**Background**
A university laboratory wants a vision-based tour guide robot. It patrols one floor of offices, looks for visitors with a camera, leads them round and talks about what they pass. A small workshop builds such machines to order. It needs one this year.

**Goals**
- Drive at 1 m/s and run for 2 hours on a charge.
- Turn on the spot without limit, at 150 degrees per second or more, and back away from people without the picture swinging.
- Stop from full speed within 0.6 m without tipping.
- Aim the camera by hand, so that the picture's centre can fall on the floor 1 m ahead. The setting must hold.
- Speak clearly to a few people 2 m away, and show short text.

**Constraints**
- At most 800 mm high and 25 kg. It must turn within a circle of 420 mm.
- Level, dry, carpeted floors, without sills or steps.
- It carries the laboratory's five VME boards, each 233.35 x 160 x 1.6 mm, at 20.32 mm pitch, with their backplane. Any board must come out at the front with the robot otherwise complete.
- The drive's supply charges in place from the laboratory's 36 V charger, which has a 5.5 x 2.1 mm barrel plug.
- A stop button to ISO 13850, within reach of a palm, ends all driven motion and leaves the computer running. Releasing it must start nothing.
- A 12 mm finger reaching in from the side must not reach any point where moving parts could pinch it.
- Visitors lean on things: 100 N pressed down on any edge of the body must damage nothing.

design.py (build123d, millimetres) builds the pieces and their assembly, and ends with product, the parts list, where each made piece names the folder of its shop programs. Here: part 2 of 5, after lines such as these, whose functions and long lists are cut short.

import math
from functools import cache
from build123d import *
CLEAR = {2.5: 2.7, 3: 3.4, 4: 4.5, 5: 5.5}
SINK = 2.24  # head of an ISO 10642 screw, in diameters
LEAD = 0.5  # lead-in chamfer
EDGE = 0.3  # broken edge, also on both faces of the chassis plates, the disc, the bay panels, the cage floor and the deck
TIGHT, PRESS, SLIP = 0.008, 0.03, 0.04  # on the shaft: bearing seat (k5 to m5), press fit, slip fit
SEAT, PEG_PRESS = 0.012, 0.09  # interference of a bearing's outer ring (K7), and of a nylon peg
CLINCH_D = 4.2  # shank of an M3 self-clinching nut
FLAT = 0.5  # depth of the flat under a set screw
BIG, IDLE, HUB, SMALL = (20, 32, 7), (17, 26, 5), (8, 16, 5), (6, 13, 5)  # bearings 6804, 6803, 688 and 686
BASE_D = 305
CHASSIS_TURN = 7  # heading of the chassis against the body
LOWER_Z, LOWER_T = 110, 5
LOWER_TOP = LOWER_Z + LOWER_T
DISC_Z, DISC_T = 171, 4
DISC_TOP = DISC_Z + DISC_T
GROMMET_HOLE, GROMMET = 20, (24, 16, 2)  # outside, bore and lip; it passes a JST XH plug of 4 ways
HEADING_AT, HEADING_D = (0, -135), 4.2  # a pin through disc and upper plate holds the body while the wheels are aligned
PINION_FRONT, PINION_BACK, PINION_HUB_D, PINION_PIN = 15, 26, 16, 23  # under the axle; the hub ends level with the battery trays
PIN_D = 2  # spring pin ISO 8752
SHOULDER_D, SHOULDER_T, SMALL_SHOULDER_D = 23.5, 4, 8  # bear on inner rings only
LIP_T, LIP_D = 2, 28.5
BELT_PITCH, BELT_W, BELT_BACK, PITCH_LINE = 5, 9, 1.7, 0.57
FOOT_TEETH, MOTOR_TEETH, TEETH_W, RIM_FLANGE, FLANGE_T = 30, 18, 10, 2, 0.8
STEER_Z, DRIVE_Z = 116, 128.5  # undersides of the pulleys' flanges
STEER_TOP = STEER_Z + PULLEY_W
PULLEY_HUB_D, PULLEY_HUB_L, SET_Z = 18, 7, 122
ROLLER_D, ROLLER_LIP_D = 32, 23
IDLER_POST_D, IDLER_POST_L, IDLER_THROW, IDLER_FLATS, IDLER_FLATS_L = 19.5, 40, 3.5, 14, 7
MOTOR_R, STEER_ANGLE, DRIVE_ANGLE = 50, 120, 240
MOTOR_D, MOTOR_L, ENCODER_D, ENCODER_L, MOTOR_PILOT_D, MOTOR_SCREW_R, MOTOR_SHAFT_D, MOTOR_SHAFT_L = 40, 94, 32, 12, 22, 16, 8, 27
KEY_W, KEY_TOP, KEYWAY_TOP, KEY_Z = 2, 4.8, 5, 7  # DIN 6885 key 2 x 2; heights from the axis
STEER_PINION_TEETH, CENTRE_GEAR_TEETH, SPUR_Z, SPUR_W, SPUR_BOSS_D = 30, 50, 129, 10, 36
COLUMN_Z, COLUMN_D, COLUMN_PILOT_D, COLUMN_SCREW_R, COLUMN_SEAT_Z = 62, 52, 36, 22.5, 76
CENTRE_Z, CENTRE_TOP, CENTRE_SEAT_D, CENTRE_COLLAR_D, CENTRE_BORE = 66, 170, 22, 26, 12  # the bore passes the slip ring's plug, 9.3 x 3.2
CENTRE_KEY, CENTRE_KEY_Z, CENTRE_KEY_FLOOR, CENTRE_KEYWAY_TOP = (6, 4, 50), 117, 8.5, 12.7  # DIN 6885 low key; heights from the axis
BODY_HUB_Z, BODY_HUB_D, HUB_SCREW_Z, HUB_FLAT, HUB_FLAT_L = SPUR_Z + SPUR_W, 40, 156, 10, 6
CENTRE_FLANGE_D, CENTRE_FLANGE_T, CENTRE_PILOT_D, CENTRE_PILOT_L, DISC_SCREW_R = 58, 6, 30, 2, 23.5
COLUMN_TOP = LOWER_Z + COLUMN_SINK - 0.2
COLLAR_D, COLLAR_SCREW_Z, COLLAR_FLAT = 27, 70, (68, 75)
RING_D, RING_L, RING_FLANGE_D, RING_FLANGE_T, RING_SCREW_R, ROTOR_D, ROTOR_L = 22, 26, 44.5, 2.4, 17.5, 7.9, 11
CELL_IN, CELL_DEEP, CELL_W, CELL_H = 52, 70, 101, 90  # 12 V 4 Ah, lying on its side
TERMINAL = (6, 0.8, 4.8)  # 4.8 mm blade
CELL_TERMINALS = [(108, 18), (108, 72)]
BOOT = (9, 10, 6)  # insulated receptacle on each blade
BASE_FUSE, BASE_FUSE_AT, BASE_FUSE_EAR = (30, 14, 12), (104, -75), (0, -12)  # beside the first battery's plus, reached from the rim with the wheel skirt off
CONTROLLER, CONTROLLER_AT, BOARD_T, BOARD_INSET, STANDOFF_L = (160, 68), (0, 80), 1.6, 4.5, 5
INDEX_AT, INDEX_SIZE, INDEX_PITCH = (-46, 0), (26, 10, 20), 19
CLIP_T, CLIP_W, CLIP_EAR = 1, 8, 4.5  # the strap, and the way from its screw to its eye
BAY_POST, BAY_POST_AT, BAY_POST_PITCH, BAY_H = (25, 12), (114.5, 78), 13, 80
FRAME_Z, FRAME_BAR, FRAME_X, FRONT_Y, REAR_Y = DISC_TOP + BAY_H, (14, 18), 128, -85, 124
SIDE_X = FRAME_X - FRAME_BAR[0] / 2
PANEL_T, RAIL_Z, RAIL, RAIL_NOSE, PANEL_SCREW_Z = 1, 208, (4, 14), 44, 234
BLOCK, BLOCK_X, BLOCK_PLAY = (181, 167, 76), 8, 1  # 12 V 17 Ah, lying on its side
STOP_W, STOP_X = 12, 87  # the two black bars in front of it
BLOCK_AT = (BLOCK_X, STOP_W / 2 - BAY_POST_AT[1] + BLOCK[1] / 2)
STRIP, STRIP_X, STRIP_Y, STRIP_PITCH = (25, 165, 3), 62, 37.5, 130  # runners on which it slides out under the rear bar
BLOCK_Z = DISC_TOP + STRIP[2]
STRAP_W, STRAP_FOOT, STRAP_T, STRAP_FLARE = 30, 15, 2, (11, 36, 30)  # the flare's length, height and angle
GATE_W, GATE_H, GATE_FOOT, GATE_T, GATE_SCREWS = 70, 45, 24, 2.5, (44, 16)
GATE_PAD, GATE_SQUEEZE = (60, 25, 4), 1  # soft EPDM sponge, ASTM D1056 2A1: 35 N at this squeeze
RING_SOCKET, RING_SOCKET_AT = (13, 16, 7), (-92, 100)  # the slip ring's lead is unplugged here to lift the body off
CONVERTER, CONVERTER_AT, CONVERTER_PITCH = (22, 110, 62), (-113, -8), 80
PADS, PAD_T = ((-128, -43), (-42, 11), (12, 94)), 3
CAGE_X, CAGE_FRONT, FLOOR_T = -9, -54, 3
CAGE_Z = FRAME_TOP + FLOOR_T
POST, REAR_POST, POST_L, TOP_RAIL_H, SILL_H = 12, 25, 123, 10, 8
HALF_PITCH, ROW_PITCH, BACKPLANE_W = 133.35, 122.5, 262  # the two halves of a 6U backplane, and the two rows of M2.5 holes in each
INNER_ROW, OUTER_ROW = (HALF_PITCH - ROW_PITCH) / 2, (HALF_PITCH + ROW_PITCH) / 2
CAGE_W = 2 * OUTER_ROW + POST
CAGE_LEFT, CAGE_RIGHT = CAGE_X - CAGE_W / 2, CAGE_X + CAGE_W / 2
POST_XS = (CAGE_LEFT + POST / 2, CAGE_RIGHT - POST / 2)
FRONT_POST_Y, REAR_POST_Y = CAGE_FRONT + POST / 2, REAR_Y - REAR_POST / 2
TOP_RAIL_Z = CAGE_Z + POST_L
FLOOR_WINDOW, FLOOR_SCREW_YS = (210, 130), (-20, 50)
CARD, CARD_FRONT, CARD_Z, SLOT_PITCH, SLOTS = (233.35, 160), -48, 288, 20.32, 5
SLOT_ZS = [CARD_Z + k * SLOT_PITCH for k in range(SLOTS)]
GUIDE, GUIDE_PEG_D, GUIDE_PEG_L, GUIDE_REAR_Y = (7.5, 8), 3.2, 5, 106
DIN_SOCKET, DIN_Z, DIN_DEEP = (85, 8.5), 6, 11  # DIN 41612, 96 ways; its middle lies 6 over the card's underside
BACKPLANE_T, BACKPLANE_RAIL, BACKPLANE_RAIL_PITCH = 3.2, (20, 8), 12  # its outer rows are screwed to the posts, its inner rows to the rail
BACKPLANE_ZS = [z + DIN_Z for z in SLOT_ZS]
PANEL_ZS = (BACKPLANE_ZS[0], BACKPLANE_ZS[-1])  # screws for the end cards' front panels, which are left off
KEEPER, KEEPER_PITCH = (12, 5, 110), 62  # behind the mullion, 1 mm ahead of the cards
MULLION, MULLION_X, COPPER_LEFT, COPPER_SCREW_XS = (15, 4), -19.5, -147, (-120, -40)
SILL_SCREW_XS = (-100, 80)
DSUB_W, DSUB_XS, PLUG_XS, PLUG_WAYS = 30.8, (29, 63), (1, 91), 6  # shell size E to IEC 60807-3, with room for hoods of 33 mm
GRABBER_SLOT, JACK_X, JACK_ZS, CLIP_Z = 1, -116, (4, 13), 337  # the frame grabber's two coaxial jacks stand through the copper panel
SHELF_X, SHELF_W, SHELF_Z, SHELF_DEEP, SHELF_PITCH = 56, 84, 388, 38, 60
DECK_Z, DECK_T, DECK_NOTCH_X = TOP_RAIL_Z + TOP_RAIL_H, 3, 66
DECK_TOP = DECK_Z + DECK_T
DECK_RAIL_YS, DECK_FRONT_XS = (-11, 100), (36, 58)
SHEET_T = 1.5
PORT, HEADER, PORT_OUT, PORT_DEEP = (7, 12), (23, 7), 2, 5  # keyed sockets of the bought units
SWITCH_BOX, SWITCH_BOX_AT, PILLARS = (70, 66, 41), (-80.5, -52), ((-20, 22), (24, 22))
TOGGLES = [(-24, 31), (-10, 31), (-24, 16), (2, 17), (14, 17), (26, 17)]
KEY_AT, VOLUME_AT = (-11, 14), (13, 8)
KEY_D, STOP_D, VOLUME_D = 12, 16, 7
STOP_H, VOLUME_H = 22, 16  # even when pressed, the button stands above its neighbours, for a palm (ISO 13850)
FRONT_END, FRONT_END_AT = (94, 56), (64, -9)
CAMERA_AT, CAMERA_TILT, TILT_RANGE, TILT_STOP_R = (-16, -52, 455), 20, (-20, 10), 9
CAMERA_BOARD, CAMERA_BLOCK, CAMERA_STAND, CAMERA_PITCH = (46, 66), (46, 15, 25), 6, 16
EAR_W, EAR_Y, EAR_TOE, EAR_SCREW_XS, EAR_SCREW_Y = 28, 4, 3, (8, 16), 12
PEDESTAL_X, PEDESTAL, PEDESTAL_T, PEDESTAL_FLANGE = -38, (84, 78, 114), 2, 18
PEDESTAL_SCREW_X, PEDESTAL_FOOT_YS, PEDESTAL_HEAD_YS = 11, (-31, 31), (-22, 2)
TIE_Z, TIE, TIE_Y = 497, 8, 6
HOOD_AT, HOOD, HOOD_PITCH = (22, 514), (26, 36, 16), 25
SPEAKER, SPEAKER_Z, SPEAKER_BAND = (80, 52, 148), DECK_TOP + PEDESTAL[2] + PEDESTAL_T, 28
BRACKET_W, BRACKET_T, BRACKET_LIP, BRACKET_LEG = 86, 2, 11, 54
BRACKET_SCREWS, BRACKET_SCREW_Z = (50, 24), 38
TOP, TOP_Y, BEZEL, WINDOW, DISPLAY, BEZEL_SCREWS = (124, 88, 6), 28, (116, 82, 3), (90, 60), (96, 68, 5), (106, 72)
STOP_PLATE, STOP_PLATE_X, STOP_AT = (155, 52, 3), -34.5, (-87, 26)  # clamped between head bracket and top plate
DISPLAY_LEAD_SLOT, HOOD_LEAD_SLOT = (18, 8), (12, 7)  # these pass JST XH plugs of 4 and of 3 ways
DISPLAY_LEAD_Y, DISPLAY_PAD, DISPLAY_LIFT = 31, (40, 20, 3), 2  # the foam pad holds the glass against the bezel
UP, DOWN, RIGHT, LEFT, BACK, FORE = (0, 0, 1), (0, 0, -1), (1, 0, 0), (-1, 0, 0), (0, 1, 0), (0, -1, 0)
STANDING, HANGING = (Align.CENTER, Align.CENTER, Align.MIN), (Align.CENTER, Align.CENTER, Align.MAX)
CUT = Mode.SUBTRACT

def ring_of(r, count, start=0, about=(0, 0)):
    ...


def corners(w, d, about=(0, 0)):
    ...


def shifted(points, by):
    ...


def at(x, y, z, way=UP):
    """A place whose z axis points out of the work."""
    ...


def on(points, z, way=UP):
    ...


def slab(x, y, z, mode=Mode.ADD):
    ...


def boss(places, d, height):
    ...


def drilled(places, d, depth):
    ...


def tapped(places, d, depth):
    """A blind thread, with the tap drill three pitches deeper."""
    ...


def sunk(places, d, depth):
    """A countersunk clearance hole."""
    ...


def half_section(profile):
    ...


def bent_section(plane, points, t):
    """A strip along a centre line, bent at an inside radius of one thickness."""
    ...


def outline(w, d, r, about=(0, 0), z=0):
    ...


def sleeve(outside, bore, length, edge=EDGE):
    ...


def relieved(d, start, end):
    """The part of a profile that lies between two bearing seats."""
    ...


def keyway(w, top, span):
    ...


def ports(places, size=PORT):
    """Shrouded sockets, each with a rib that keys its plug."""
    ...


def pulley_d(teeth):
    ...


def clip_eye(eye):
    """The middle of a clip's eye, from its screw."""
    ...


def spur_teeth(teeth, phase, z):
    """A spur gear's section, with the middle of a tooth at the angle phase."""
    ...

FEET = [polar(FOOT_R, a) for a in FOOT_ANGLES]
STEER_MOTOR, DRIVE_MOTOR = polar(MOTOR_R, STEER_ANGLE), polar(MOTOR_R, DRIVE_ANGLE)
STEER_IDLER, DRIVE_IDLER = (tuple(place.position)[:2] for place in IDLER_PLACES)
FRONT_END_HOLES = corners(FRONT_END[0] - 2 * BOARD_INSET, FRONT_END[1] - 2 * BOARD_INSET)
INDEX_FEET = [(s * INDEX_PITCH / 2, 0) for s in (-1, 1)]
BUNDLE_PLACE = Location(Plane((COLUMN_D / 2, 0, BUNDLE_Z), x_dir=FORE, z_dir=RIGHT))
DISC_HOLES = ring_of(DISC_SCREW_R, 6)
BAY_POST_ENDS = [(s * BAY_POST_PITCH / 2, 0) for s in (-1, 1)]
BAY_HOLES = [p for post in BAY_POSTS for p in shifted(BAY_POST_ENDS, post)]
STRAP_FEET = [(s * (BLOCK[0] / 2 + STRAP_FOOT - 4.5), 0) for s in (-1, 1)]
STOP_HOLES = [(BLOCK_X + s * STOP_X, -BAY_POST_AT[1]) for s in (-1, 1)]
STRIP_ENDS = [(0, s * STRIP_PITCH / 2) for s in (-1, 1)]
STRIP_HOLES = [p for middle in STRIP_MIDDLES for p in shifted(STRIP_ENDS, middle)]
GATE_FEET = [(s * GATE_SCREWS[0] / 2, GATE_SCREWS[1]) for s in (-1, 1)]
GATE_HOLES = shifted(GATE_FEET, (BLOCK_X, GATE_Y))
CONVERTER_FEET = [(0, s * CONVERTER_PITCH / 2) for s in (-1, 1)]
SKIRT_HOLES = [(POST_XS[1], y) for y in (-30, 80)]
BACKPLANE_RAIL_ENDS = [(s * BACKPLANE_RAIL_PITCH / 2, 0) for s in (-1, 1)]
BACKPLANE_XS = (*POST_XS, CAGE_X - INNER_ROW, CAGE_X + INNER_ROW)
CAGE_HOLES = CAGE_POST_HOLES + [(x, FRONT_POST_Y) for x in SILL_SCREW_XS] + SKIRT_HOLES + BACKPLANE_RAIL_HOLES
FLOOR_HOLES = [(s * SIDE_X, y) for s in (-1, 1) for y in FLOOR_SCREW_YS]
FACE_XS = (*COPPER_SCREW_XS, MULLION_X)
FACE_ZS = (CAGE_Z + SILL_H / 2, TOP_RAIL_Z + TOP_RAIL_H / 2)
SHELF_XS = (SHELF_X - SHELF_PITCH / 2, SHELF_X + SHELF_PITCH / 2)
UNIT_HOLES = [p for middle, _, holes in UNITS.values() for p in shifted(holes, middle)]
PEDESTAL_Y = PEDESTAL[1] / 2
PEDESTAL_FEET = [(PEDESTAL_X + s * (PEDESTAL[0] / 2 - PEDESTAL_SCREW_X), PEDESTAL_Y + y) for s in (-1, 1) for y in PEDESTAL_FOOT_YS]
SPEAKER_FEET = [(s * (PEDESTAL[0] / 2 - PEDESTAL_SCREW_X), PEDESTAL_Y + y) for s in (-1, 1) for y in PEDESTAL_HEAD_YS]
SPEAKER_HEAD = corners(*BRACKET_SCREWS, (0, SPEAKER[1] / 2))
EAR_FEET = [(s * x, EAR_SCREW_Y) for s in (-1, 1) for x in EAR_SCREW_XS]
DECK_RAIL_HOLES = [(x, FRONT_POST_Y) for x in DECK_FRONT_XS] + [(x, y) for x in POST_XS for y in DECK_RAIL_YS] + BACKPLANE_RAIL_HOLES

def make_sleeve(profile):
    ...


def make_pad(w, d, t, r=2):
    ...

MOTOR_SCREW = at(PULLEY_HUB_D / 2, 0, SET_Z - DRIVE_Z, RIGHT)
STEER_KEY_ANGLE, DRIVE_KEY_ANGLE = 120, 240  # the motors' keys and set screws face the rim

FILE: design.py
def make_steering_pinion():
    """z = 0 is the underside of its teeth, which are 1 mm wider than the gear's."""
    low, top = STEER_Z - DRIVE_Z, SPUR_W + 1
    with BuildPart() as part:
        extrude(spur_teeth(STEER_PINION_TEETH, STEER_ANGLE - STEER_KEY_ANGLE + 180 + 180 / STEER_PINION_TEETH, 0), top)
        boss([at(0, 0, 0, DOWN)], PULLEY_HUB_D, -low)
        drilled([at(0, 0, top)], MOTOR_SHAFT_D, top - low)
        keyway(KEY_W, KEYWAY_TOP, (low, top))
        drilled([MOTOR_SCREW], 4, PULLEY_HUB_D / 2)
    return part.part


def make_centre_gear():
    """z is the height over the floor."""
    with BuildPart() as part:
        extrude(spur_teeth(CENTRE_GEAR_TEETH, STEER_ANGLE + CHASSIS_TURN, SPUR_Z), SPUR_W)
        boss([at(0, 0, STEER_TOP)], SPUR_BOSS_D, SPUR_Z - STEER_TOP)
        drilled([at(0, 0, BODY_HUB_Z)], CENTRE_SEAT_D, BODY_HUB_Z - STEER_TOP)
        keyway(CENTRE_KEY[0], CENTRE_KEYWAY_TOP, (STEER_TOP, BODY_HUB_Z))
    return part.part


ROLLER_SEAT = (TEETH_W + IDLE[2]) / 2
IDLER_ROLLER = [
    (IDLE[1] - SEAT, 0, EDGE), (ROLLER_D, 0, EDGE), (ROLLER_D, TEETH_W, EDGE), (ROLLER_LIP_D, TEETH_W), (ROLLER_LIP_D, ROLLER_SEAT), (IDLE[1] - SEAT, ROLLER_SEAT)]


def make_idler_roller():
    return make_sleeve(IDLER_ROLLER)


def idler_bearing_z(level):
    return level + FLANGE_T + ROLLER_SEAT - IDLE[2]


def idler_post_profile(level):
    seat, stem = idler_bearing_z(level) - LOWER_TOP, IDLE[0] - 0.2
    return [(0, 0), (IDLER_POST_D, 0, EDGE), (IDLER_POST_D, seat, 0.2), (IDLE[0] + TIGHT, seat), (IDLE[0] + TIGHT, seat + IDLE[2]), (stem, seat + IDLE[2] + LEAD),
            (stem, IDLER_POST_L, EDGE), (0, IDLER_POST_L)]


SHORT_IDLER_POST, TALL_IDLER_POST = idler_post_profile(STEER_Z), idler_post_profile(DRIVE_Z)  # by the height of the shoulder


def make_idler_post(profile):
    """An eccentric that tensions its belt. Its flats and its bolt stand above the upper plate, where two spanners reach them from the rim."""
    r = IDLE[0] / 2
    with BuildPart() as part:
        revolve(half_section(profile), Axis.Z)
        for span in ((-r, -IDLER_FLATS / 2), (IDLER_FLATS / 2, r)):
            slab((-r, r), span, (IDLER_POST_L - IDLER_FLATS_L, IDLER_POST_L), CUT)
        drilled([at(-IDLER_THROW, 0, IDLER_POST_L)], CLEAR[5], IDLER_POST_L)
    return part.part


def make_short_idler_post():
    return make_idler_post(SHORT_IDLER_POST)


def make_tall_idler_post():
    return make_idler_post(TALL_IDLER_POST)


def belt_loop(wheels, out):
    """The closed line that lies so far out from a belt's inner face. wheels: middle and radius, negative where the belt's back runs on it."""
    spans = []
    for (a, ra), (b, rb) in zip(wheels, wheels[1:] + wheels[:1]):
        a, b = Vector(a), Vector(b)
        side = (b - a).normalized().rotate(Axis.Z, -90 - math.degrees(math.asin((rb - ra) / (b - a).length)))
        spans.append((a + side * (ra + out), b + side * (rb + out)))
    arcs = [Edge.make_tangent_arc(end, end - start, following[0]) for (start, end), following in zip(spans, spans[1:] + spans[:1])]
    return Wire([Edge.make_line(*span) for span in spans] + arcs)


FOOT_WRAP, MOTOR_WRAP, IDLER_WRAP = pulley_d(FOOT_TEETH) / 2, pulley_d(MOTOR_TEETH) / 2, -ROLLER_D / 2 - BELT_BACK
STEER_RUN = [(FEET[0], FOOT_WRAP), (FEET[1], FOOT_WRAP), (STEER_IDLER, IDLER_WRAP), ((0, 0), FOOT_WRAP), (FEET[2], FOOT_WRAP)]
DRIVE_RUN = [(FEET[0], FOOT_WRAP), (FEET[1], FOOT_WRAP), (DRIVE_MOTOR, MOTOR_WRAP), (DRIVE_IDLER, IDLER_WRAP), (FEET[2], FOOT_WRAP)]


def belt_length(wheels):
    return BELT_PITCH * round(belt_loop(wheels, PITCH_LINE).length / BELT_PITCH)


def make_belt(wheels):
    """The backing of a toothed belt."""
    with BuildPart() as part:
        extrude(Face(belt_loop(wheels, BELT_BACK), [belt_loop(wheels, 0)]), BELT_W, dir=UP)
    return part.part


# ---- Centre column: z is the height over the floor
COLUMN_HOUSING = [
    (LIP_D, COLUMN_Z, LEAD), (COLUMN_D, COLUMN_Z, LEAD), (COLUMN_D, LOWER_Z, EDGE), (COLUMN_PILOT_D - SLIP, LOWER_Z), (COLUMN_PILOT_D - SLIP, COLUMN_TOP, EDGE),
    (BIG[1] - SEAT, COLUMN_TOP, LEAD), (BIG[1] - SEAT, COLUMN_SEAT_Z), (LIP_D, COLUMN_SEAT_Z)]
RING_HOLES = ring_of(RING_SCREW_R, 3, 60)


def make_column_housing():
    with BuildPart() as part:
        revolve(half_section(COLUMN_HOUSING), Axis.Z)
        tapped(on(ring_of(COLUMN_SCREW_R, 6, 30), LOWER_Z), 3, 7)
        tapped(on(RING_HOLES, COLUMN_Z, DOWN), 3, 7)
        tapped([BUNDLE_PLACE], 3, 6)
        drilled([at(0, -COLUMN_D / 2, COLLAR_SCREW_Z, FORE)], 6, COLUMN_D / 2)  # the key reaches the collar's set screw here
    return part.part


CENTRE_SHAFT = [
    (CENTRE_BORE, CENTRE_Z, LEAD), (BIG[0] - SLIP, CENTRE_Z, LEAD), (BIG[0] - SLIP, COLUMN_SEAT_Z), (BIG[0] + TIGHT, COLUMN_SEAT_Z + LEAD),
    *relieved(BIG[0] + TIGHT, COLUMN_SEAT_Z + BIG[2], COLUMN_TOP - BIG[2]), (BIG[0] + TIGHT, COLUMN_TOP), (SHOULDER_D, COLUMN_TOP), (SHOULDER_D, COLUMN_TOP + 1),
    (CENTRE_COLLAR_D, COLUMN_TOP + 1, EDGE), (CENTRE_COLLAR_D, STEER_Z, EDGE), (CENTRE_SEAT_D - SLIP, STEER_Z), (CENTRE_SEAT_D - SLIP, CENTRE_TOP, 1), (CENTRE_BORE, CENTRE_TOP, 2)]
CENTRE_FLATS = [(BIG[0] / 2 - FLAT, COLLAR_FLAT, BIG[0]), (HUB_FLAT, (HUB_SCREW_Z - HUB_FLAT_L / 2, HUB_SCREW_Z + HUB_FLAT_L / 2), CENTRE_SEAT_D)]


def key_outline(play=0):
    w, _, length = CENTRE_KEY
    with BuildSketch(Plane.YZ.offset(CENTRE_KEY_FLOOR)) as shape:
        with Locations((0, CENTRE_KEY_Z + length / 2)):
            SlotOverall(length - play, w - play, rotation=90)
    return shape.sketch


def make_centre_shaft():
    r = CENTRE_SEAT_D / 2
    with BuildPart() as part:
        revolve(half_section(CENTRE_SHAFT), Axis.Z)
        for flat, span, _ in CENTRE_FLATS:
            slab((-r, r), (-r, -flat), span, CUT)
        extrude(key_outline(), CENTRE_KEY[1], mode=CUT)
    return part.part


def make_centre_key():
    with BuildPart() as part:
        extrude(key_outline(0.02), CENTRE_KEY[1])
    return part.part


BODY_HUB_TOP = DISC_Z + CENTRE_PILOT_L
BODY_HUB = [
    (CENTRE_SEAT_D, BODY_HUB_Z, LEAD), (BODY_HUB_D, BODY_HUB_Z, LEAD), (BODY_HUB_D, DISC_Z - CENTRE_FLANGE_T), (CENTRE_FLANGE_D, DISC_Z - CENTRE_FLANGE_T, LEAD),
    (CENTRE_FLANGE_D, DISC_Z, LEAD), (CENTRE_PILOT_D - 0.2, DISC_Z), (CENTRE_PILOT_D - 0.2, BODY_HUB_TOP, LEAD), (CENTRE_SEAT_D, BODY_HUB_TOP, LEAD)]


def make_body_hub():
    """Stays on the disc. With its two set screws slack, which a long key reaches from the rim, the whole body lifts off the shaft."""
    r = BODY_HUB_D / 2
    with BuildPart() as part:
        revolve(half_section(BODY_HUB), Axis.Z)
        keyway(CENTRE_KEY[0], CENTRE_KEYWAY_TOP, (BODY_HUB_Z, BODY_HUB_TOP))
        drilled([at(r, 0, HUB_SCREW_Z, RIGHT), at(0, -r, HUB_SCREW_Z, FORE)], 5, r)
        drilled(on(DISC_HOLES, DISC_Z), 4, CENTRE_FLANGE_T)
    return part.part


SHAFT_COLLAR = [
    (BIG[0], CENTRE_Z, EDGE), (COLLAR_D, CENTRE_Z, EDGE), (COLLAR_D, COLUMN_SEAT_Z - 1, EDGE), (SHOULDER_D, COLUMN_SEAT_Z - 1), (SHOULDER_D, COLUMN_SEAT_Z), (BIG[0], COLUMN_SEAT_Z, EDGE)]


def make_shaft_collar():
    with BuildPart() as part:
        revolve(half_section(SHAFT_COLLAR), Axis.Z)
        drilled([at(0, -COLLAR_D / 2, COLLAR_SCREW_Z, FORE)], 3, COLLAR_D / 2)
    return part.part


# ---- Disc, low bay and red frame
def make_disc():
    with BuildPart() as part:
        Cylinder(BASE_D / 2, DISC_T, align=STANDING)
        drilled(on([(0, 0)], DISC_T), CENTRE_PILOT_D, DISC_T)
        sunk(on(DISC_HOLES, DISC_T), 4, DISC_T)
        sunk(on(BAY_HOLES + STOP_HOLES + shifted(CONVERTER_FEET, CONVERTER_AT), 0, DOWN), 4, DISC_T)
        drilled(on(shifted(STRAP_FEET, BLOCK_AT) + STRIP_HOLES, DISC_T), 3, DISC_T)
        drilled(on(GATE_HOLES, DISC_T), 4, DISC_T)
        drilled(on([HEADING_AT], DISC_T), HEADING_D, DISC_T)
    return part.part


def make_bay_post():
    with BuildPart() as part:
        Box(*BAY_POST, BAY_H, align=STANDING)
        tapped(on(BAY_POST_ENDS, BAY_H) + on(BAY_POST_ENDS, 0, DOWN), 4, 10)
        tapped([at(BAY_POST[0] / 2, 0, z - DISC_TOP, RIGHT) for z in (RAIL_Z, PANEL_SCREW_Z)], 3, 9)
    return part.part


BAY_YS = (-BAY_POST_AT[1], BAY_POST_AT[1])
PANEL_FRONT = -BAY_POST_AT[1] - BAY_POST[1] / 2


def make_bay_panel():
    """Lies flat: x along the bay's side, y the height over the floor."""
    low = RAIL_Z - RAIL[1] / 2
    with BuildPart() as part:
        extrude(outline(REAR_Y - PANEL_FRONT, FRAME_Z - low, 1, ((REAR_Y + PANEL_FRONT) / 2, (FRAME_Z + low) / 2)), PANEL_T)
        drilled(on([(y, z) for y in BAY_YS for z in (RAIL_Z, PANEL_SCREW_Z)], PANEL_T), CLEAR[3], PANEL_T)
    return part.part


def make_side_rail(nose=0):
    front = PANEL_FRONT - nose
    with BuildPart() as part:
        extrude(outline(REAR_Y - front, RAIL[1], 4, ((REAR_Y + front) / 2, 0)), RAIL[0])
        drilled(on([(y, 0) for y in BAY_YS], RAIL[0]), CLEAR[3], RAIL[0])
    return part.part


def make_long_rail():
    return make_side_rail(RAIL_NOSE)


def make_battery_strip():
    t = STRIP[2]
    with BuildPart() as part:
        extrude(outline(*STRIP[:2], 5), t)
        sunk(on(STRIP_ENDS, t), 3, t)
    return part.part


def make_battery_strap():
    """A fixed hoop that keeps the battery from lifting and from moving sideways; its flares lead the battery in from behind."""
    t, x, top = STRAP_T, BLOCK[0] / 2 + BLOCK_PLAY + STRAP_T / 2, BLOCK_Z + BLOCK[2] + BLOCK_PLAY - DISC_TOP + STRAP_T / 2
    half = [(BLOCK[0] / 2 + STRAP_FOOT, t / 2), (x, t / 2), (x, top)]
    length, height, angle = STRAP_FLARE
    root = STRAP_W / 2 + t
    with BuildPart() as part:
        extrude(bent_section(Plane.XZ, half + [(-a, b) for a, b in reversed(half)], t), STRAP_W / 2, both=True)
        for s in (-1, 1):
            slab(sorted((s * (x - t / 2), s * (x + t / 2))), (0, root), ((top - height) / 2, (top + height) / 2))
            end = part.faces().filter_by(Plane.XZ).filter_by_position(Axis.Y, root - 0.1, root + 0.1).sort_by(Axis.X)[0 if s < 0 else -1]
            knee = Axis((s * (x + 1.5 * t), root, 0), DOWN if s > 0 else UP)
            revolve(end, knee, angle)
            extrude(end.rotate(knee, angle), length)
        drilled(on(STRAP_FEET, t), CLEAR[3], t)
    return part.part


def make_battery_stop():
    with BuildPart() as part:
        Box(STOP_W, STOP_W, BAY_H, align=STANDING)
        tapped([at(0, 0, BAY_H), at(0, 0, 0, DOWN)], 4, 10)
    return part.part


def make_battery_gate():
    """Holds the battery against its two stops; y = 0 is the face that carries the pad."""
    t = GATE_T
    with BuildPart() as part:
        extrude(bent_section(Plane.YZ, [(GATE_FOOT, t / 2), (t / 2, t / 2), (t / 2, GATE_H)], t), GATE_W / 2, both=True)
        drilled(on(GATE_FEET, t), CLEAR[4], t)
    return part.part


def make_gate_pad():
    return make_pad(*GATE_PAD)


FRONT_BAR_HOLES = [(s * (SIDE_X - BAY_POST_PITCH), 0) for s in (-1, 1)] + [(x, 0) for x, _ in STOP_HOLES]
SIDE_BAR_YS = (FRONT_Y, REAR_Y - FRAME_BAR[0])


def make_front_bar():
    with BuildPart() as part:
        Box(2 * (FRAME_X - FRAME_BAR[0]) - 0.5, *FRAME_BAR, align=STANDING)
        sunk(on(FRONT_BAR_HOLES, FRAME_BAR[1]), 4, FRAME_BAR[1])
    return part.part


def make_rear_bar():
    w, h = FRAME_BAR
    with BuildPart() as part:
        Box(2 * FRAME_X, w, h, align=STANDING)
        sunk([at(s * SIDE_X, w / 2, h / 2, BACK) for s in (-1, 1)], 4, w)
    return part.part


def make_side_bar():
    w, h = FRAME_BAR
    with BuildPart() as part:
        slab((-w / 2, w / 2), SIDE_BAR_YS, (0, h))
        sunk([at(0, y, h) for y in BAY_YS], 4, h)
        tapped([at(0, y, h) for y in FLOOR_SCREW_YS], 3, 7)
        tapped([at(0, SIDE_BAR_YS[1], h / 2, BACK)], 4, 13)
    return part.part


PAD_DEEP = CAGE_FRONT - 0.5 - FRONT_Y


def make_left_pad():
    return make_pad(PADS[0][1] - PADS[0][0], PAD_DEEP, PAD_T, 4)


def make_middle_pad():
    return make_pad(PADS[1][1] - PADS[1][0], PAD_DEEP, PAD_T)


def make_right_pad():
    return make_pad(PADS[2][1] - PADS[2][0], PAD_DEEP, PAD_T, 4)


# ---- Card cage
CAGE_MIDDLE = (CAGE_X, (CAGE_FRONT + REAR_Y) / 2)
PEG_ZS = [z + BOARD_T / 2 - CAGE_Z for z in SLOT_ZS]


def make_cage_floor():
    with BuildPart() as part:
        extrude(outline(CAGE_W, REAR_Y - CAGE_FRONT, 1, CAGE_MIDDLE), FLOOR_T)
        extrude(outline(*FLOOR_WINDOW, 10, CAGE_MIDDLE), FLOOR_T, mode=CUT)
        sunk(on(CAGE_HOLES, 0, DOWN), 3, FLOOR_T)
        drilled(on(FLOOR_HOLES, FLOOR_T), CLEAR[3], FLOOR_T)
    return part.part


def make_front_post():
    with BuildPart() as part:
        Box(POST, POST, POST_L, align=STANDING)
        tapped([at(0, 0, POST_L), at(0, 0, 0, DOWN)], 3, 7)
        drilled([at(POST / 2, 0, z, RIGHT) for z in PEG_ZS], GUIDE_PEG_D, POST)
        tapped([at(0, -POST / 2, z - CAGE_Z, FORE) for z in PANEL_ZS], 2.5, 6)
    return part.part


def make_rear_post():
    with BuildPart() as part:
        Box(POST, REAR_POST, POST_L, align=STANDING)
        tapped([at(0, 0, POST_L), at(0, 0, 0, DOWN)], 3, 7)
        drilled([at(POST / 2, GUIDE_REAR_Y - REAR_POST_Y, z, RIGHT) for z in PEG_ZS], GUIDE_PEG_D, POST)
        tapped([at(0, REAR_POST / 2, z - CAGE_Z, BACK) for z in BACKPLANE_ZS], 2.5, 7)
    return part.part


def make_backplane_rail():
    h = DECK_Z - CAGE_Z
    with BuildPart() as part:
        Box(*BACKPLANE_RAIL, h, align=STANDING)
        tapped(on(BACKPLANE_RAIL_ENDS, h) + on(BACKPLANE_RAIL_ENDS, 0, DOWN), 3, 7)
        drilled([at(s * INNER_ROW, BACKPLANE_RAIL[1] / 2, z - CAGE_Z, BACK) for s in (-1, 1) for z in BACKPLANE_ZS], 2.5, BACKPLANE_RAIL[1])
    return part.part


def make_sill():
    with BuildPart() as part:
        slab((CAGE_LEFT + POST + 0.5, CAGE_RIGHT - POST - 0.5), (-POST / 2, POST / 2), (0, SILL_H))
        drilled([at(x, 0, SILL_H) for x in SILL_SCREW_XS], 3, SILL_H)
        drilled([at(x, -POST / 2, SILL_H / 2, FORE) for x in FACE_XS], 3, POST)
    return part.part


def make_skirt_rail():
    with BuildPart() as part:
        slab((-POST / 2, POST / 2), (CAGE_FRONT + POST + 0.5, REAR_Y - REAR_POST - 0.5), (0, SILL_H))
        drilled([at(0, y, SILL_H) for _, y in SKIRT_HOLES], 3, SILL_H)
        drilled([at(SIDE_X - POST_XS[1], y, SILL_H) for y in FLOOR_SCREW_YS], CLEAR[3], SILL_H)
    return part.part


LAP = POST + 0.3  # front rail and top rails are halved over each other, and one screw holds both to the post


def make_front_rail():
    h = TOP_RAIL_H
    with BuildPart() as part:
        slab((CAGE_LEFT, CAGE_RIGHT), (-POST / 2, POST / 2), (0, h))
        for span in ((CAGE_LEFT, CAGE_LEFT + LAP), (CAGE_RIGHT - LAP, CAGE_RIGHT)):
            slab(span, (-POST / 2, POST / 2), (0, h / 2), CUT)
        sunk([at(x, 0, h) for x in POST_XS], 3, h)
        drilled([at(x, 0, h) for x in DECK_FRONT_XS], 3, h)
        drilled([at(x, -POST / 2, h / 2, FORE) for x in FACE_XS + SHELF_XS], 3, POST)
    return part.part


def make_top_rail():
    h = TOP_RAIL_H
    with BuildPart() as part:
        slab((-POST / 2, POST / 2), (CAGE_FRONT, REAR_Y), (0, h))
        slab((-POST / 2, POST / 2), (CAGE_FRONT, CAGE_FRONT + LAP), (h / 2, h), CUT)
        drilled([at(0, FRONT_POST_Y, h)], CLEAR[3], h)
        sunk([at(0, REAR_POST_Y, h)], 3, h)
        drilled([at(0, y, h) for y in DECK_RAIL_YS], 3, h)
    return part.part


FACE_H, FACE_Z = DECK_Z - CAGE_Z - 0.5, (DECK_Z + CAGE_Z + 0.5) / 2
KEEPER_ZS = [FACE_Z + s * KEEPER_PITCH / 2 for s in (-1, 1)]
JACK_Z = SLOT_ZS[GRABBER_SLOT] + BOARD_T


def make_mullion():
    """Closes the front beside the copper panel, and comes off with it to draw a card. Both lie flat, with y the height over the floor."""
    with BuildPart() as part:
        extrude(outline(MULLION[0], FACE_H, 1, (MULLION_X, FACE_Z)), MULLION[1])
        drilled(on([(MULLION_X, z) for z in (*FACE_ZS, *KEEPER_ZS)], MULLION[1]), CLEAR[3], MULLION[1])
    return part.part


def make_card_keeper():
    """Keeps the cards in their connectors; z is the height over the floor."""
    w, t, h = KEEPER
    with BuildPart() as part:
        slab((-w / 2, w / 2), (0, t), (FACE_Z - h / 2, FACE_Z + h / 2))
        drilled([at(0, 0, z, FORE) for z in KEEPER_ZS], 3, t)
    return part.part


def make_copper_panel():
    right = MULLION_X - MULLION[0] / 2 - 0.5
    with BuildPart() as part:
        extrude(outline(right - COPPER_LEFT, FACE_H, 2, ((right + COPPER_LEFT) / 2, FACE_Z)), PANEL_T)
        drilled(on([(x, z) for x in COPPER_SCREW_XS for z in FACE_ZS], PANEL_T), CLEAR[3], PANEL_T)
        drilled(on([(JACK_X, JACK_Z + z) for z in JACK_ZS], PANEL_T), 7, PANEL_T)
    return part.part


def make_shelf():
    t = SHEET_T
    with BuildPart() as part:
        extrude(bent_section(Plane.YZ, [(-SHELF_DEEP, t / 2), (-t / 2, t / 2), (-t / 2, DECK_Z - SHELF_Z)], t), SHELF_W / 2, both=True)
        fillet(part.edges().filter_by(Axis.Z).group_by(Axis.Y)[0], 2)
        drilled([at(x - SHELF_X, -t, FACE_ZS[1] - SHELF_Z, FORE) for x in SHELF_XS], CLEAR[3], t)
    return part.part


# ---- Deck and head
DECK_UNDER_HOLES = UNIT_HOLES + shifted(PILLARS, SWITCH_BOX_AT)
DECK_TAPPED = shifted(FRONT_END_HOLES, FRONT_END_AT) + shifted(EAR_FEET, CAMERA_AT)


def make_deck():
    with BuildPart() as part:
        extrude(outline(CAGE_W, REAR_Y - CAGE_FRONT, 2, CAGE_MIDDLE), DECK_T)
        slab((DECK_NOTCH_X, CAGE_RIGHT), (CAGE_FRONT, CAGE_FRONT + POST), (0, DECK_T), CUT)
        drilled(on(DECK_UNDER_HOLES + PEDESTAL_FEET + DECK_RAIL_HOLES, DECK_T), CLEAR[3], DECK_T)
        drilled(on(DECK_TAPPED, DECK_T), 3, DECK_T)
    return part.part


BOX_LEAD_AT, BOX_FLOOR_LEAD_AT = (4, 20), (14, -15)

def make_switch_box():
    t, (w, d, h) = SHEET_T, SWITCH_BOX
    with BuildPart() as part:
        for plane, span, across in ((Plane.YZ, d, w), (Plane.XZ, w, d)):
            wall = (span - t) / 2
            extrude(bent_section(plane, [(-wall, h), (-wall, t / 2), (wall, t / 2), (wall, h)], t), across / 2 - 2 * t - 0.5, both=True)
        drilled([at(x, -d / 2, z, FORE) for x, z in TOGGLES], 6.2, t)
        drilled([at(KEY_AT[0], -d / 2, KEY_AT[1], FORE)], KEY_D + 0.2, t)
        drilled([at(BOX_LEAD_AT[0], d / 2, BOX_LEAD_AT[1], BACK)], GROMMET_HOLE, t)
        drilled(on([BOX_FLOOR_LEAD_AT], t), GROMMET_HOLE, t)
        drilled(on(PILLARS, t), CLEAR[3], t)
    return part.part


def make_switch_lid():
    t = SHEET_T
    with BuildPart() as part:
        extrude(outline(*SWITCH_BOX[:2], 3), t)
        drilled(on(PILLARS, t), CLEAR[3], t)
        drilled(on([VOLUME_AT], t), VOLUME_D + 0.2, t)
    return part.part


PILLAR_L = SWITCH_BOX[2] - SHEET_T
LID_PILLAR = sleeve(8, 0, PILLAR_L)


def make_lid_pillar():
    with BuildPart() as part:
        revolve(half_section(LID_PILLAR), Axis.Z)
        tapped([at(0, 0, PILLAR_L), at(0, 0, 0, DOWN)], 3, 8)
    return part.part


EAR_X = CAMERA_BLOCK[0] / 2 + SHEET_T


def make_camera_ear(hand):
    t, pivot = SHEET_T, CAMERA_AT[2] - DECK_TOP
    web = hand * (EAR_X - t / 2)
    with BuildPart() as part:
        extrude(bent_section(Plane.XZ.offset(-EAR_Y), [(hand * EAR_TOE, t / 2), (web, t / 2), (web, pivot + 8)], t), EAR_W / 2, both=True)
        drilled([at(hand * EAR_X, 0, pivot, (hand, 0, 0))], 4.1, t)
        drilled(on([(hand * x, EAR_SCREW_Y) for x in EAR_SCREW_XS], t), CLEAR[3], t)
        if hand < 0:
            with BuildSketch(Plane.YZ.offset(-EAR_X)):  # the stop screw runs in this slot
                start, sweep = CAMERA_TILT + TILT_RANGE[0] - 90 + 1, TILT_RANGE[1] - TILT_RANGE[0] - 2
                SlotArc(Edge.make_circle(TILT_STOP_R, Plane((0, pivot)), start, start + sweep), CLEAR[3])
            extrude(amount=t, mode=CUT)
    return part.part


def make_left_ear():
    return make_camera_ear(-1)


def make_right_ear():
    return make_camera_ear(1)


def make_camera_block():
    w, d, _ = CAMERA_BLOCK
    with BuildPart() as part:
        Box(*CAMERA_BLOCK)
        tapped([at(w / 2, 0, 0, RIGHT), at(-w / 2, 0, 0, LEFT)], 4, 10)
        tapped([at(-w / 2, 0, -TILT_STOP_R, LEFT)], 3, 8)
        drilled([at(s * CAMERA_PITCH, -d / 2, 8, FORE) for s in (-1, 1)], 3, d)
    return part.part


def make_pedestal_side(hand):
    """A channel whose flanges point inward; hand is 1 on the right and -1 on the left."""
    t, (_, d, h) = PEDESTAL_T, PEDESTAL
    web, tip, x = -hand * t / 2, -hand * PEDESTAL_FLANGE, -hand * PEDESTAL_SCREW_X
    outward = (hand, 0, 0)
    with BuildPart() as part:
        extrude(bent_section(Plane.XZ, [(tip, t / 2), (web, t / 2), (web, h - t / 2), (tip, h - t / 2)], t), d / 2, both=True)
        drilled([at(x, y, t) for y in PEDESTAL_FOOT_YS], CLINCH_D, t)
        drilled([at(x, y, h) for y in PEDESTAL_HEAD_YS], CLEAR[3], t)
        drilled([at(x, y, t) for y in PEDESTAL_HEAD_YS], 6, t)  # the driver reaches the loudspeaker's screws here
        drilled([at(0, TIE_Y - PEDESTAL_Y, TIE_Z - DECK_TOP, outward)], CLEAR[3], t)
        if hand > 0:
            drilled([at(0, HOOD_AT[0] - PEDESTAL_Y + s * HOOD_PITCH / 2, HOOD_AT[1] - DECK_TOP, outward) for s in (-1, 1)], CLEAR[3], t)
            with BuildSketch(Plane.YZ):
                with Locations((HOOD_AT[0] - PEDESTAL_Y, HOOD_AT[1] - DECK_TOP)):
                    RectangleRounded(*HOOD_LEAD_SLOT, 1)
            extrude(amount=-t, mode=CUT)
    return part.part


def make_pedestal_left():
    return make_pedestal_side(-1)


def make_pedestal_right():
    return make_pedestal_side(1)


TIE_L = PEDESTAL[0] - 2 * PEDESTAL_T


def make_pedestal_tie():
    with BuildPart() as part:
        Box(TIE_L, TIE, TIE)
        tapped([at(TIE_L / 2, 0, 0, RIGHT), at(-TIE_L / 2, 0, 0, LEFT)], 3, 8)
    return part.part


HEAD_LEAD_AT = (0, 66)


def make_pedestal_top():
    t = PEDESTAL_T
    with BuildPart() as part:
        extrude(outline(PEDESTAL[0] + 2, PEDESTAL[1] + 2, 2, (0, PEDESTAL_Y)), t)
        drilled(on(SPEAKER_FEET, t), CLEAR[3], t)
        drilled(on([HEAD_LEAD_AT], t), GROMMET_HOLE, t)
    return part.part


BRACKET_BACK = [(s * BRACKET_SCREWS[0] / 2, -BRACKET_SCREW_Z) for s in (-1, 1)]


def make_head_bracket():
    t, back = BRACKET_T, SPEAKER[1] + BRACKET_T / 2
    with BuildPart() as part:
        extrude(bent_section(Plane.YZ, [(-1.5 * t, t - BRACKET_LIP), (-1.5 * t, t / 2), (back, t / 2), (back, t - BRACKET_LEG)], t), BRACKET_W / 2, both=True)
        drilled(on(SPEAKER_HEAD, t), CLEAR[3], t)
        drilled([at(x, SPEAKER[1] + t, z, BACK) for x, z in BRACKET_BACK], CLEAR[3], t)
    return part.part


def make_stop_plate():
    """The stop button's yellow ground, beside the display."""
    w, d, t = STOP_PLATE
    with BuildPart() as part:
        extrude(outline(w, d, 10, (STOP_PLATE_X, d / 2)), t)
        drilled(on(SPEAKER_HEAD, t), CLEAR[3], t)
        drilled(on([STOP_AT], t), STOP_D + 0.2, t)
    return part.part


BEZEL_HOLES = corners(*BEZEL_SCREWS)


def make_top_plate():
    t = TOP[2]
    with BuildPart() as part:
        extrude(outline(*TOP[:2], 3), t)
        sunk(on(shifted(SPEAKER_HEAD, (0, -TOP_Y)), t), 3, t)
        drilled(on(BEZEL_HOLES, t), 3, t)
        extrude(outline(*DISPLAY_LEAD_SLOT, 2, (0, DISPLAY_LEAD_Y)), t, mode=CUT)
    return part.part


def make_display_pad():
    return make_pad(*DISPLAY_PAD)


def make_bezel():
    t = BEZEL[2]
    with BuildPart() as part:
        extrude(outline(*BEZEL[:2], 3), t)
        extrude(outline(*WINDOW, 2), t, mode=CUT)
        drilled(on(BEZEL_HOLES, t), CLEAR[3] + 0.4, t)
    return part.part


# ---- Bought parts
def hex_socket(z, across, depth):
    with BuildSketch(Plane.XY.offset(z - depth)) as socket:
        RegularPolygon(across / 2, 6, major_radius=False)
    return socket.sketch


@cache
def make_screw(standard, d, length):
    tip = [(0, -length), (d, -length, 0.12 * d)]
    head, key = {
        "ISO4762": ([(d, 0), (1.5 * d + 1, 0), (1.5 * d + 1, d, 0.1 * d), (0, d)], d / 2 + 1),
        "ISO7380": ([(d, 0), (1.9 * d, 0), (1.9 * d, 0.08 * d), (1.5 * d, 0.38 * d), (0.9 * d, 0.55 * d), (0, 0.55 * d)], math.floor(d) / 2 + 0.5),
        "ISO10642": ([(d, -0.62 * d), (SINK * d, 0), (0, 0)], d / 2 + 0.5),
        "ISO4026": ([(d, 0), (0, 0)], d / 2),
    }[standard]
    with BuildPart() as part:
        revolve(half_section(tip + head), Axis.Z)
        extrude(hex_socket(head[-1][1], key, 0.35 * d), 0.35 * d, mode=CUT)
    return part.part


@cache
def make_inner_ring(size):
    bore, outside, width = size
    return make_sleeve([(bore, 0), (bore + 0.32 * (outside - bore), 0), (bore + 0.32 * (outside - bore), width), (bore, width)])


@cache
def make_outer_ring(size):
    bore, outside, width = size
    return make_sleeve(sleeve(outside, bore + 0.32 * (outside - bore) + 0.45, width))


def make_hex_bolt(d, length):
    across, high = 1.6 * d, 0.7 * d
    with BuildPart() as part:
        revolve(half_section([(0, -length), (d, -length, 0.12 * d), (d, 0), (0, 0)]), Axis.Z)
        extrude(hex_socket(high, across, high), high)
    return part.part


THUMB_L, IDLER_BOLT_L = 6, IDLER_POST_L + LOWER_T


def make_thumb_screw():
    return make_sleeve([(0, -THUMB_L), (4, -THUMB_L, LEAD), (4, 0), (8, 0), (8, 6), (16, 6, LEAD), (16, 9.5, LEAD), (0, 9.5)])


def make_spring_pin():
    """Its slit is left out."""
    return make_sleeve([(1.2, -PINION_HUB_D / 2), (PIN_D + PEG_PRESS / 2, -PINION_HUB_D / 2, 0.2), (PIN_D + PEG_PRESS / 2, PINION_HUB_D / 2, 0.2), (1.2, PINION_HUB_D / 2)])


def make_clinch_nut():
    return make_sleeve([(3, -0.9), (CLINCH_D, -0.9), (CLINCH_D, 0), (6.3, 0), (6.3, 1.5), (3, 1.5)])


def make_grommet():
    """For sheet to 2 mm, whose face is z = 0."""
    d, bore, lip = GROMMET
    return make_sleeve([(bore, -2 * lip, LEAD), (d, -2 * lip, 1), (d, -lip), (GROMMET_HOLE, -lip), (GROMMET_HOLE, 0), (d, 0), (d, lip, 1), (bore, lip, LEAD)])


TIE_PLACES, TIE_OUT = ((104, 330), (-118, 330)), 5.8  # x and z on the backplane's back


def make_cable_tie():
    """A tie on a square mount; y = 0 is the mount's foot."""
    with BuildPart() as part:
        slab((-7, 7), (0, 3), (-7, 7))
        boss([at(0, TIE_OUT, -1.5)], 7, 3)
        drilled([at(0, TIE_OUT, 1.5)], 4, 3)
    return part.part


def make_clip(eye):
    """A strap folded round the leads, which run along y; its screw stands at the origin."""
    (w, h), (x, _, z) = eye, clip_eye(eye).position
    with BuildPart() as part:
        with BuildSketch():
            Circle(CLIP_W / 2 - 0.5)
            Rectangle(x, CLIP_W - 1, align=(Align.MIN, Align.CENTER))
        extrude(amount=2 * CLIP_T)
        for grow, mode in ((CLIP_T, Mode.ADD), (0, CUT)):
            with BuildSketch(Plane.XZ):
                with Locations((x, z)):
                    RectangleRounded(w + 2 * grow, h + 2 * grow, h / 2 + grow - 0.1)
            extrude(amount=CLIP_W / 2, both=True, mode=mode)
        drilled([at(0, 0, 2 * CLIP_T)], CLEAR[3], 2 * CLIP_T)
    return part.part


CLIP_EYE = (-6, 0)


def make_edge_clip():
    """Grips the copper panel's left edge, which is x = 0, and holds the two video leads."""
    with BuildPart() as part:
        extrude(outline(14, 9, 2, (-4, 0), -7), 14)
        slab((0, 3), ((PRESS - PANEL_T) / 2, (PANEL_T - PRESS) / 2), (-7, 7), CUT)
        drilled(on([CLIP_EYE], 7), 6, 14)
    return part.part


def make_magnet():
    with BuildPart() as part:
        Cylinder(3, 3, align=STANDING)
    return part.part


def make_motor(head):
    """Planetary head, brushed motor and encoder cap; z = 0 is the mounting face."""
    can = -MOTOR_L + ENCODER_L
    case = [(0, -MOTOR_L), (ENCODER_D, -MOTOR_L, 1), (ENCODER_D, can), (MOTOR_D - 2, can, 1), (MOTOR_D - 2, -head), (MOTOR_D, -head, LEAD), (MOTOR_D, 0, LEAD),
            (MOTOR_PILOT_D - SLIP, 0), (MOTOR_PILOT_D - SLIP, 2, EDGE), (MOTOR_SHAFT_D + 0.1, 2), (MOTOR_SHAFT_D + 0.1, -16), (0, -16)]
    with BuildPart() as part:
        revolve(half_section(case), Axis.Z)
        drilled(on(ring_of(MOTOR_SCREW_R, 4, 15), 0), 3, 7)
    return part.part


def make_motor_shaft():
    r, length = MOTOR_SHAFT_D / 2, MOTOR_SHAFT_L
    with BuildPart() as part:
        revolve(half_section([(0, -15.9), (MOTOR_SHAFT_D - 0.02, -15.9), (MOTOR_SHAFT_D - 0.02, length, LEAD), (0, length)]), Axis.Z)
        slab((r - 1, KEY_TOP), (0.01 - KEY_W / 2, KEY_W / 2 - 0.01), (KEY_Z, length - 1))
    return part.part


def make_slip_ring():
    low = -RING_FLANGE_T - RING_L
    with BuildPart() as part:
        revolve(half_section([(0, low), (RING_D, low, 1), (RING_D, -RING_FLANGE_T), (RING_FLANGE_D, -RING_FLANGE_T), (RING_FLANGE_D, 0), (ROTOR_D + 0.1, 0), (ROTOR_D + 0.1, -16), (0, -16)]), Axis.Z)
        drilled(on(RING_HOLES, 0), CLEAR[3], RING_FLANGE_T)
    return part.part


def make_slip_ring_rotor():
    return make_sleeve([(0, -15.9), (ROTOR_D, -15.9), (ROTOR_D, ROTOR_L, EDGE), (0, ROTOR_L)])


def make_ring_socket():
    w, d, h = RING_SOCKET
    with BuildPart() as part:
        extrude(outline(w, d, 1), h)
        slab((-4.7, 4.7), (-d / 2, 5 - d / 2), (h / 2 - 1.7, h / 2 + 1.7), CUT)
    return part.part


def make_base_battery():
    with BuildPart() as part:
        with Locations((CELL_IN + CELL_DEEP / 2, 0)):
            Box(CELL_DEEP, CELL_W, CELL_H, align=STANDING)
        fillet(part.edges(), 2.5)
        face = CELL_IN + CELL_DEEP
        for z in (18, 36, 54, 72):
            slab((face - 0.8, face), (-CELL_W / 2 + 14, CELL_W / 2 - 4), (z - 1, z + 1), CUT)
        slab((face - 0.8, face), (-CELL_W / 2 + 10, -CELL_W / 2 + 11.5), (0, CELL_H), CUT)  # the lid's seam
        for x, z in CELL_TERMINALS:
            slab((x - TERMINAL[2] / 2, x + TERMINAL[2] / 2), (-CELL_W / 2 - TERMINAL[0], -CELL_W / 2), (z - TERMINAL[1] / 2, z + TERMINAL[1] / 2))
    return part.part


def make_blade_boot():
    """y = 0 lies on the battery."""
    w, d, h = BOOT
    with BuildPart() as part:
        extrude(outline(w, d, 1.5, (0, -d / 2), -h / 2), h)
        slab((-TERMINAL[2] / 2, TERMINAL[2] / 2), (-TERMINAL[0] - 0.5, 0), ((PRESS - TERMINAL[1]) / 2, (TERMINAL[1] - PRESS) / 2), CUT)
    return part.part


def make_base_fuse():
    """Hangs from z = 0; the cap pulls off downward."""
    w, d, h = BASE_FUSE
    with BuildPart() as part:
        extrude(outline(w, d, 2, z=-h), h)
        extrude(outline(w - 6, d - 2, 2, z=-2 * h), h)
        extrude(outline(10, 14, 3, (0, BASE_FUSE_EAR[1] + 2), -2), 2)
        drilled(on([BASE_FUSE_EAR], 0), CLEAR[3], 2)
    return part.part


BLOCK_TERMINALS, BLOCK_POST = [(-75, 60), (75, 60)], (10, 5)
POST_BOOT, POST_FUSE = (18, 18, 12), (22, 22, 20)


def make_post_cover(size):
    """The lug and screw under it are left out."""
    with BuildPart() as part:
        extrude(outline(*size[:2], 5), size[2])
        chamfer(part.edges().group_by(Axis.Z)[-1], 1.5)
        drilled([at(0, 0, 0, DOWN)], BLOCK_POST[0] - PRESS, BLOCK_POST[1])
    return part.part


def make_bay_battery():
    w, d, h = BLOCK
    with BuildPart() as part:
        Box(w, d, h, align=STANDING)
        fillet(part.edges(), 2.5)
        with BuildSketch(Plane.XZ.offset(d / 2)):
            with Locations((0, h / 2)):
                with GridLocations(28, 22, 6, 3):
                    Rectangle(26, 20)
        extrude(amount=-1.5, mode=CUT)
        boss([at(x, d / 2, z, BACK) for x, z in BLOCK_TERMINALS], *BLOCK_POST)
    return part.part


CONVERTER_LAMP, CONVERTER_FUSE = at(0, -CONVERTER[1] / 2, 42, FORE), at(-CONVERTER[0] / 2, -22, 13, LEFT)
CONVERTER_INLET = at(-CONVERTER[0] / 2, 5, 13, LEFT)  # fuse and charging inlet are reached under the left bay panel
CONVERTER_PORTS = {name: at(-2, CONVERTER[1] / 2, z, BACK) for name, z in (("battery", 51), ("key", 33), ("out", 13))}
INLET_D = 13


def make_converter():
    w, d, h = CONVERTER
    with BuildPart() as part:
        Box(w, d, h, align=STANDING)
        for z in range(10, h - 4, 8):
            slab((w / 2 - 4, w / 2), (-d / 2, d / 2), (z, z + 4), CUT)
        drilled(on(CONVERTER_FEET, 0, DOWN), 4, 10)
        drilled([CONVERTER_LAMP, CONVERTER_FUSE], 10, 8)
        drilled([CONVERTER_INLET], INLET_D, 8)
        ports(CONVERTER_PORTS.values())
    return part.part


def make_converter_inlet():
    """A keyed power DIN socket of four ways, which the barrel plug of the 36 V charger can't enter."""
    with BuildPart() as part:
        revolve(half_section([(0, -8), (INLET_D, -8), (INLET_D, 0), (16, 0), (16, 2, LEAD), (10.4, 2), (10.4, -5), (9, -5), (9, 1.5), (0, 1.5)]), Axis.Z)
        drilled(on(corners(4, 4), 1.5), 1.6, 7)
        slab((-1, 1), (3, 6), (-3, 2), CUT)
    return part.part


def make_fuse_holder():
    return make_sleeve([(0, -8), (10, -8), (10, 0), (14, 0), (14, 8, 1.5), (0, 8)])


def make_lamp():
    return make_sleeve([(0, -8), (10, -8), (10, 0), (12, 0), (12, 6, 3), (0, 6)])


def make_index_sensor():
    w, d, h = INDEX_SIZE
    with BuildPart() as part:
        extrude(outline(w, d, 3), 3)
        extrude(outline(d, d, 1), h)
        drilled(on(INDEX_FEET, 3), CLEAR[3], 3)
    return part.part


def make_toggle():
    with BuildPart() as part:
        revolve(half_section([(0, -SHEET_T), (6, -SHEET_T), (6, 5), (2.7, 5), (3.3, 13.4), (2, 14.7), (0, 14.7)]), Axis.Z)
        slab((-6.5, 6.5), (-4, 4), (-13, -SHEET_T))
        slab((-5, 5), (-0.4, 0.4), (-18.1, -13))
    return part.part


def make_jack():
    with BuildPart() as part:
        revolve(half_section([(0, -13), (6.5, -13), (6.5, -8), (8, -8), (8, 0), (10, 0), (10, 2), (5.6, 2), (5.6, -7), (0, -7)]), Axis.Z)
    return part.part


def make_panel_nut(d, across, height):
    with BuildPart() as part:
        extrude(hex_socket(height, across, height), height)
        drilled([at(0, 0, height)], d, height)
    return part.part


def make_stop_button():
    return make_sleeve([(0, -28), (STOP_D - 2, -28), (STOP_D - 2, -10), (STOP_D, -10), (STOP_D, 0), (20, 0), (20, STOP_H - 14), (14, STOP_H - 14),
                        (14, STOP_H - 9), (28, STOP_H - 9), (28, STOP_H - 1, 3), (0, STOP_H)])


def make_volume_control():
    return make_sleeve([(0, -14), (VOLUME_D, -14), (VOLUME_D, 0), (24, 0), (22, VOLUME_H, 1.5), (0, VOLUME_H)])


def make_key_switch():
    with BuildPart() as part:
        revolve(half_section([(0, -20), (KEY_D - 2, -20), (KEY_D - 2, -8), (KEY_D, -8), (KEY_D, 0), (14, 0), (14, 3, 1), (0, 3)]), Axis.Z)
        slab((-1, 1), (-4, 4), (3, 9))
        extrude(outline(20, 32, 6, (0, -11), 9), 3)  # the key and its tag
    return part.part


def make_card_guide():
    """x = 0 is the face that lies on the posts."""
    w, h = GUIDE
    gap = CAGE_W / 2 - POST - CARD[0] / 2 - 0.15
    with BuildPart() as part:
        reach = (GUIDE_REAR_Y - FRONT_POST_Y) / 2
        slab((-w, 0), (-reach - 6, reach + 6), (-h / 2, h / 2))
        slab((-w, -gap), (-reach - 6, reach + 6), (-BOARD_T / 2 - 0.1, BOARD_T / 2 + 0.1), CUT)
        boss([at(0, s * reach, 0, RIGHT) for s in (-1, 1)], GUIDE_PEG_D + PEG_PRESS, GUIDE_PEG_L)
    return part.part


DIN_XS = (-HALF_PITCH / 2, HALF_PITCH / 2)


@cache
def make_card():
    """y = 0 is the front edge."""
    (w, d), (socket_w, socket_h) = CARD, DIN_SOCKET
    mouth = REAR_Y - DIN_DEEP - CARD_FRONT
    with BuildPart() as part:
        slab((-w / 2, w / 2), (0, d), (0, BOARD_T))
        for x in DIN_XS:
            slab((x - socket_w / 2 - 1.5, x + socket_w / 2 + 1.5), (d - 6, mouth + 8), (DIN_Z - socket_h / 2 - 1.2, DIN_Z + socket_h / 2 + 1.2))
            slab((x - socket_w / 2, x + socket_w / 2), (mouth, mouth + 8), (DIN_Z - (socket_h - PRESS) / 2, DIN_Z + (socket_h - PRESS) / 2), CUT)
        with Locations((20, 85, BOARD_T)):
            with GridLocations(42, 40, 4, 3):
                Box(32, 14, 4, align=STANDING)
        with Locations((-85, 85, BOARD_T)):
            Box(36, 36, 5, align=STANDING)
        drilled(on([(s * (w / 2 - 12), 26) for s in (-1, 1)], BOARD_T), 6, BOARD_T)  # for a card puller
    return part.part


BACKPLANE_PORTS = {"in": at(-65, BACKPLANE_T + PORT_OUT, 320, BACK), "out": at(69, BACKPLANE_T + PORT_OUT, 384, BACK)}


def make_backplane():
    """y = 0 is its front face, and z the height over the floor."""
    w, h = DIN_SOCKET
    with BuildPart() as part:
        slab((-BACKPLANE_W / 2, BACKPLANE_W / 2), (0, BACKPLANE_T), (CAGE_Z + 2, TOP_RAIL_Z - 8))
        with Locations(*[(x, -DIN_DEEP / 2, z + DIN_Z) for x in DIN_XS for z in SLOT_ZS]):
            Box(w, DIN_DEEP, h)
        drilled([at(x - CAGE_X, BACKPLANE_T, z, BACK) for x in BACKPLANE_XS for z in BACKPLANE_ZS], CLEAR[2.5], BACKPLANE_T)
        with Locations(*BACKPLANE_PORTS.values()):
            Box(*PORT, PORT_OUT, align=HANGING)
        ports(BACKPLANE_PORTS.values())
    return part.part


def make_d_socket():
    """A right-angle D-subminiature socket, shell size E; y = 0 is the card's edge."""
    with BuildPart() as part:
        slab((-DSUB_W / 2, DSUB_W / 2), (0, 12), (0, 12.5))
        drilled([at(s * 12.5, 0, 6, FORE) for s in (-1, 1)], 3.1, 6)
        with BuildSketch(Plane.XZ) as shell:
            with Locations((0, 6)):
                Trapezoid(19, 9, 80, rotation=180)
            fillet(shell.vertices(), 2)
        extrude(amount=6)
        extrude(offset(shell.sketch, -1, mode=Mode.PRIVATE), 6, mode=CUT)
    return part.part


def make_card_plug():
    with BuildPart() as part:
        slab((-10, 10), (-10, 10), (0, 8))
        drilled([at(2.5 * (k - (PLUG_WAYS - 1) / 2), -10, 4, FORE) for k in range(PLUG_WAYS)], 1.8, 4)
    return part.part


def make_card_jack():
    """Two right-angle coaxial jacks, one above the other; y = 0 is the card's edge."""
    with BuildPart() as part:
        slab((-4.5, 4.5), (0, 9), (0, JACK_ZS[1] + 4))
        boss([at(0, 0, z, FORE) for z in JACK_ZS], 5.5, 12)
        drilled([at(0, -12, z, FORE) for z in JACK_ZS], 3.7, 5)
    return part.part
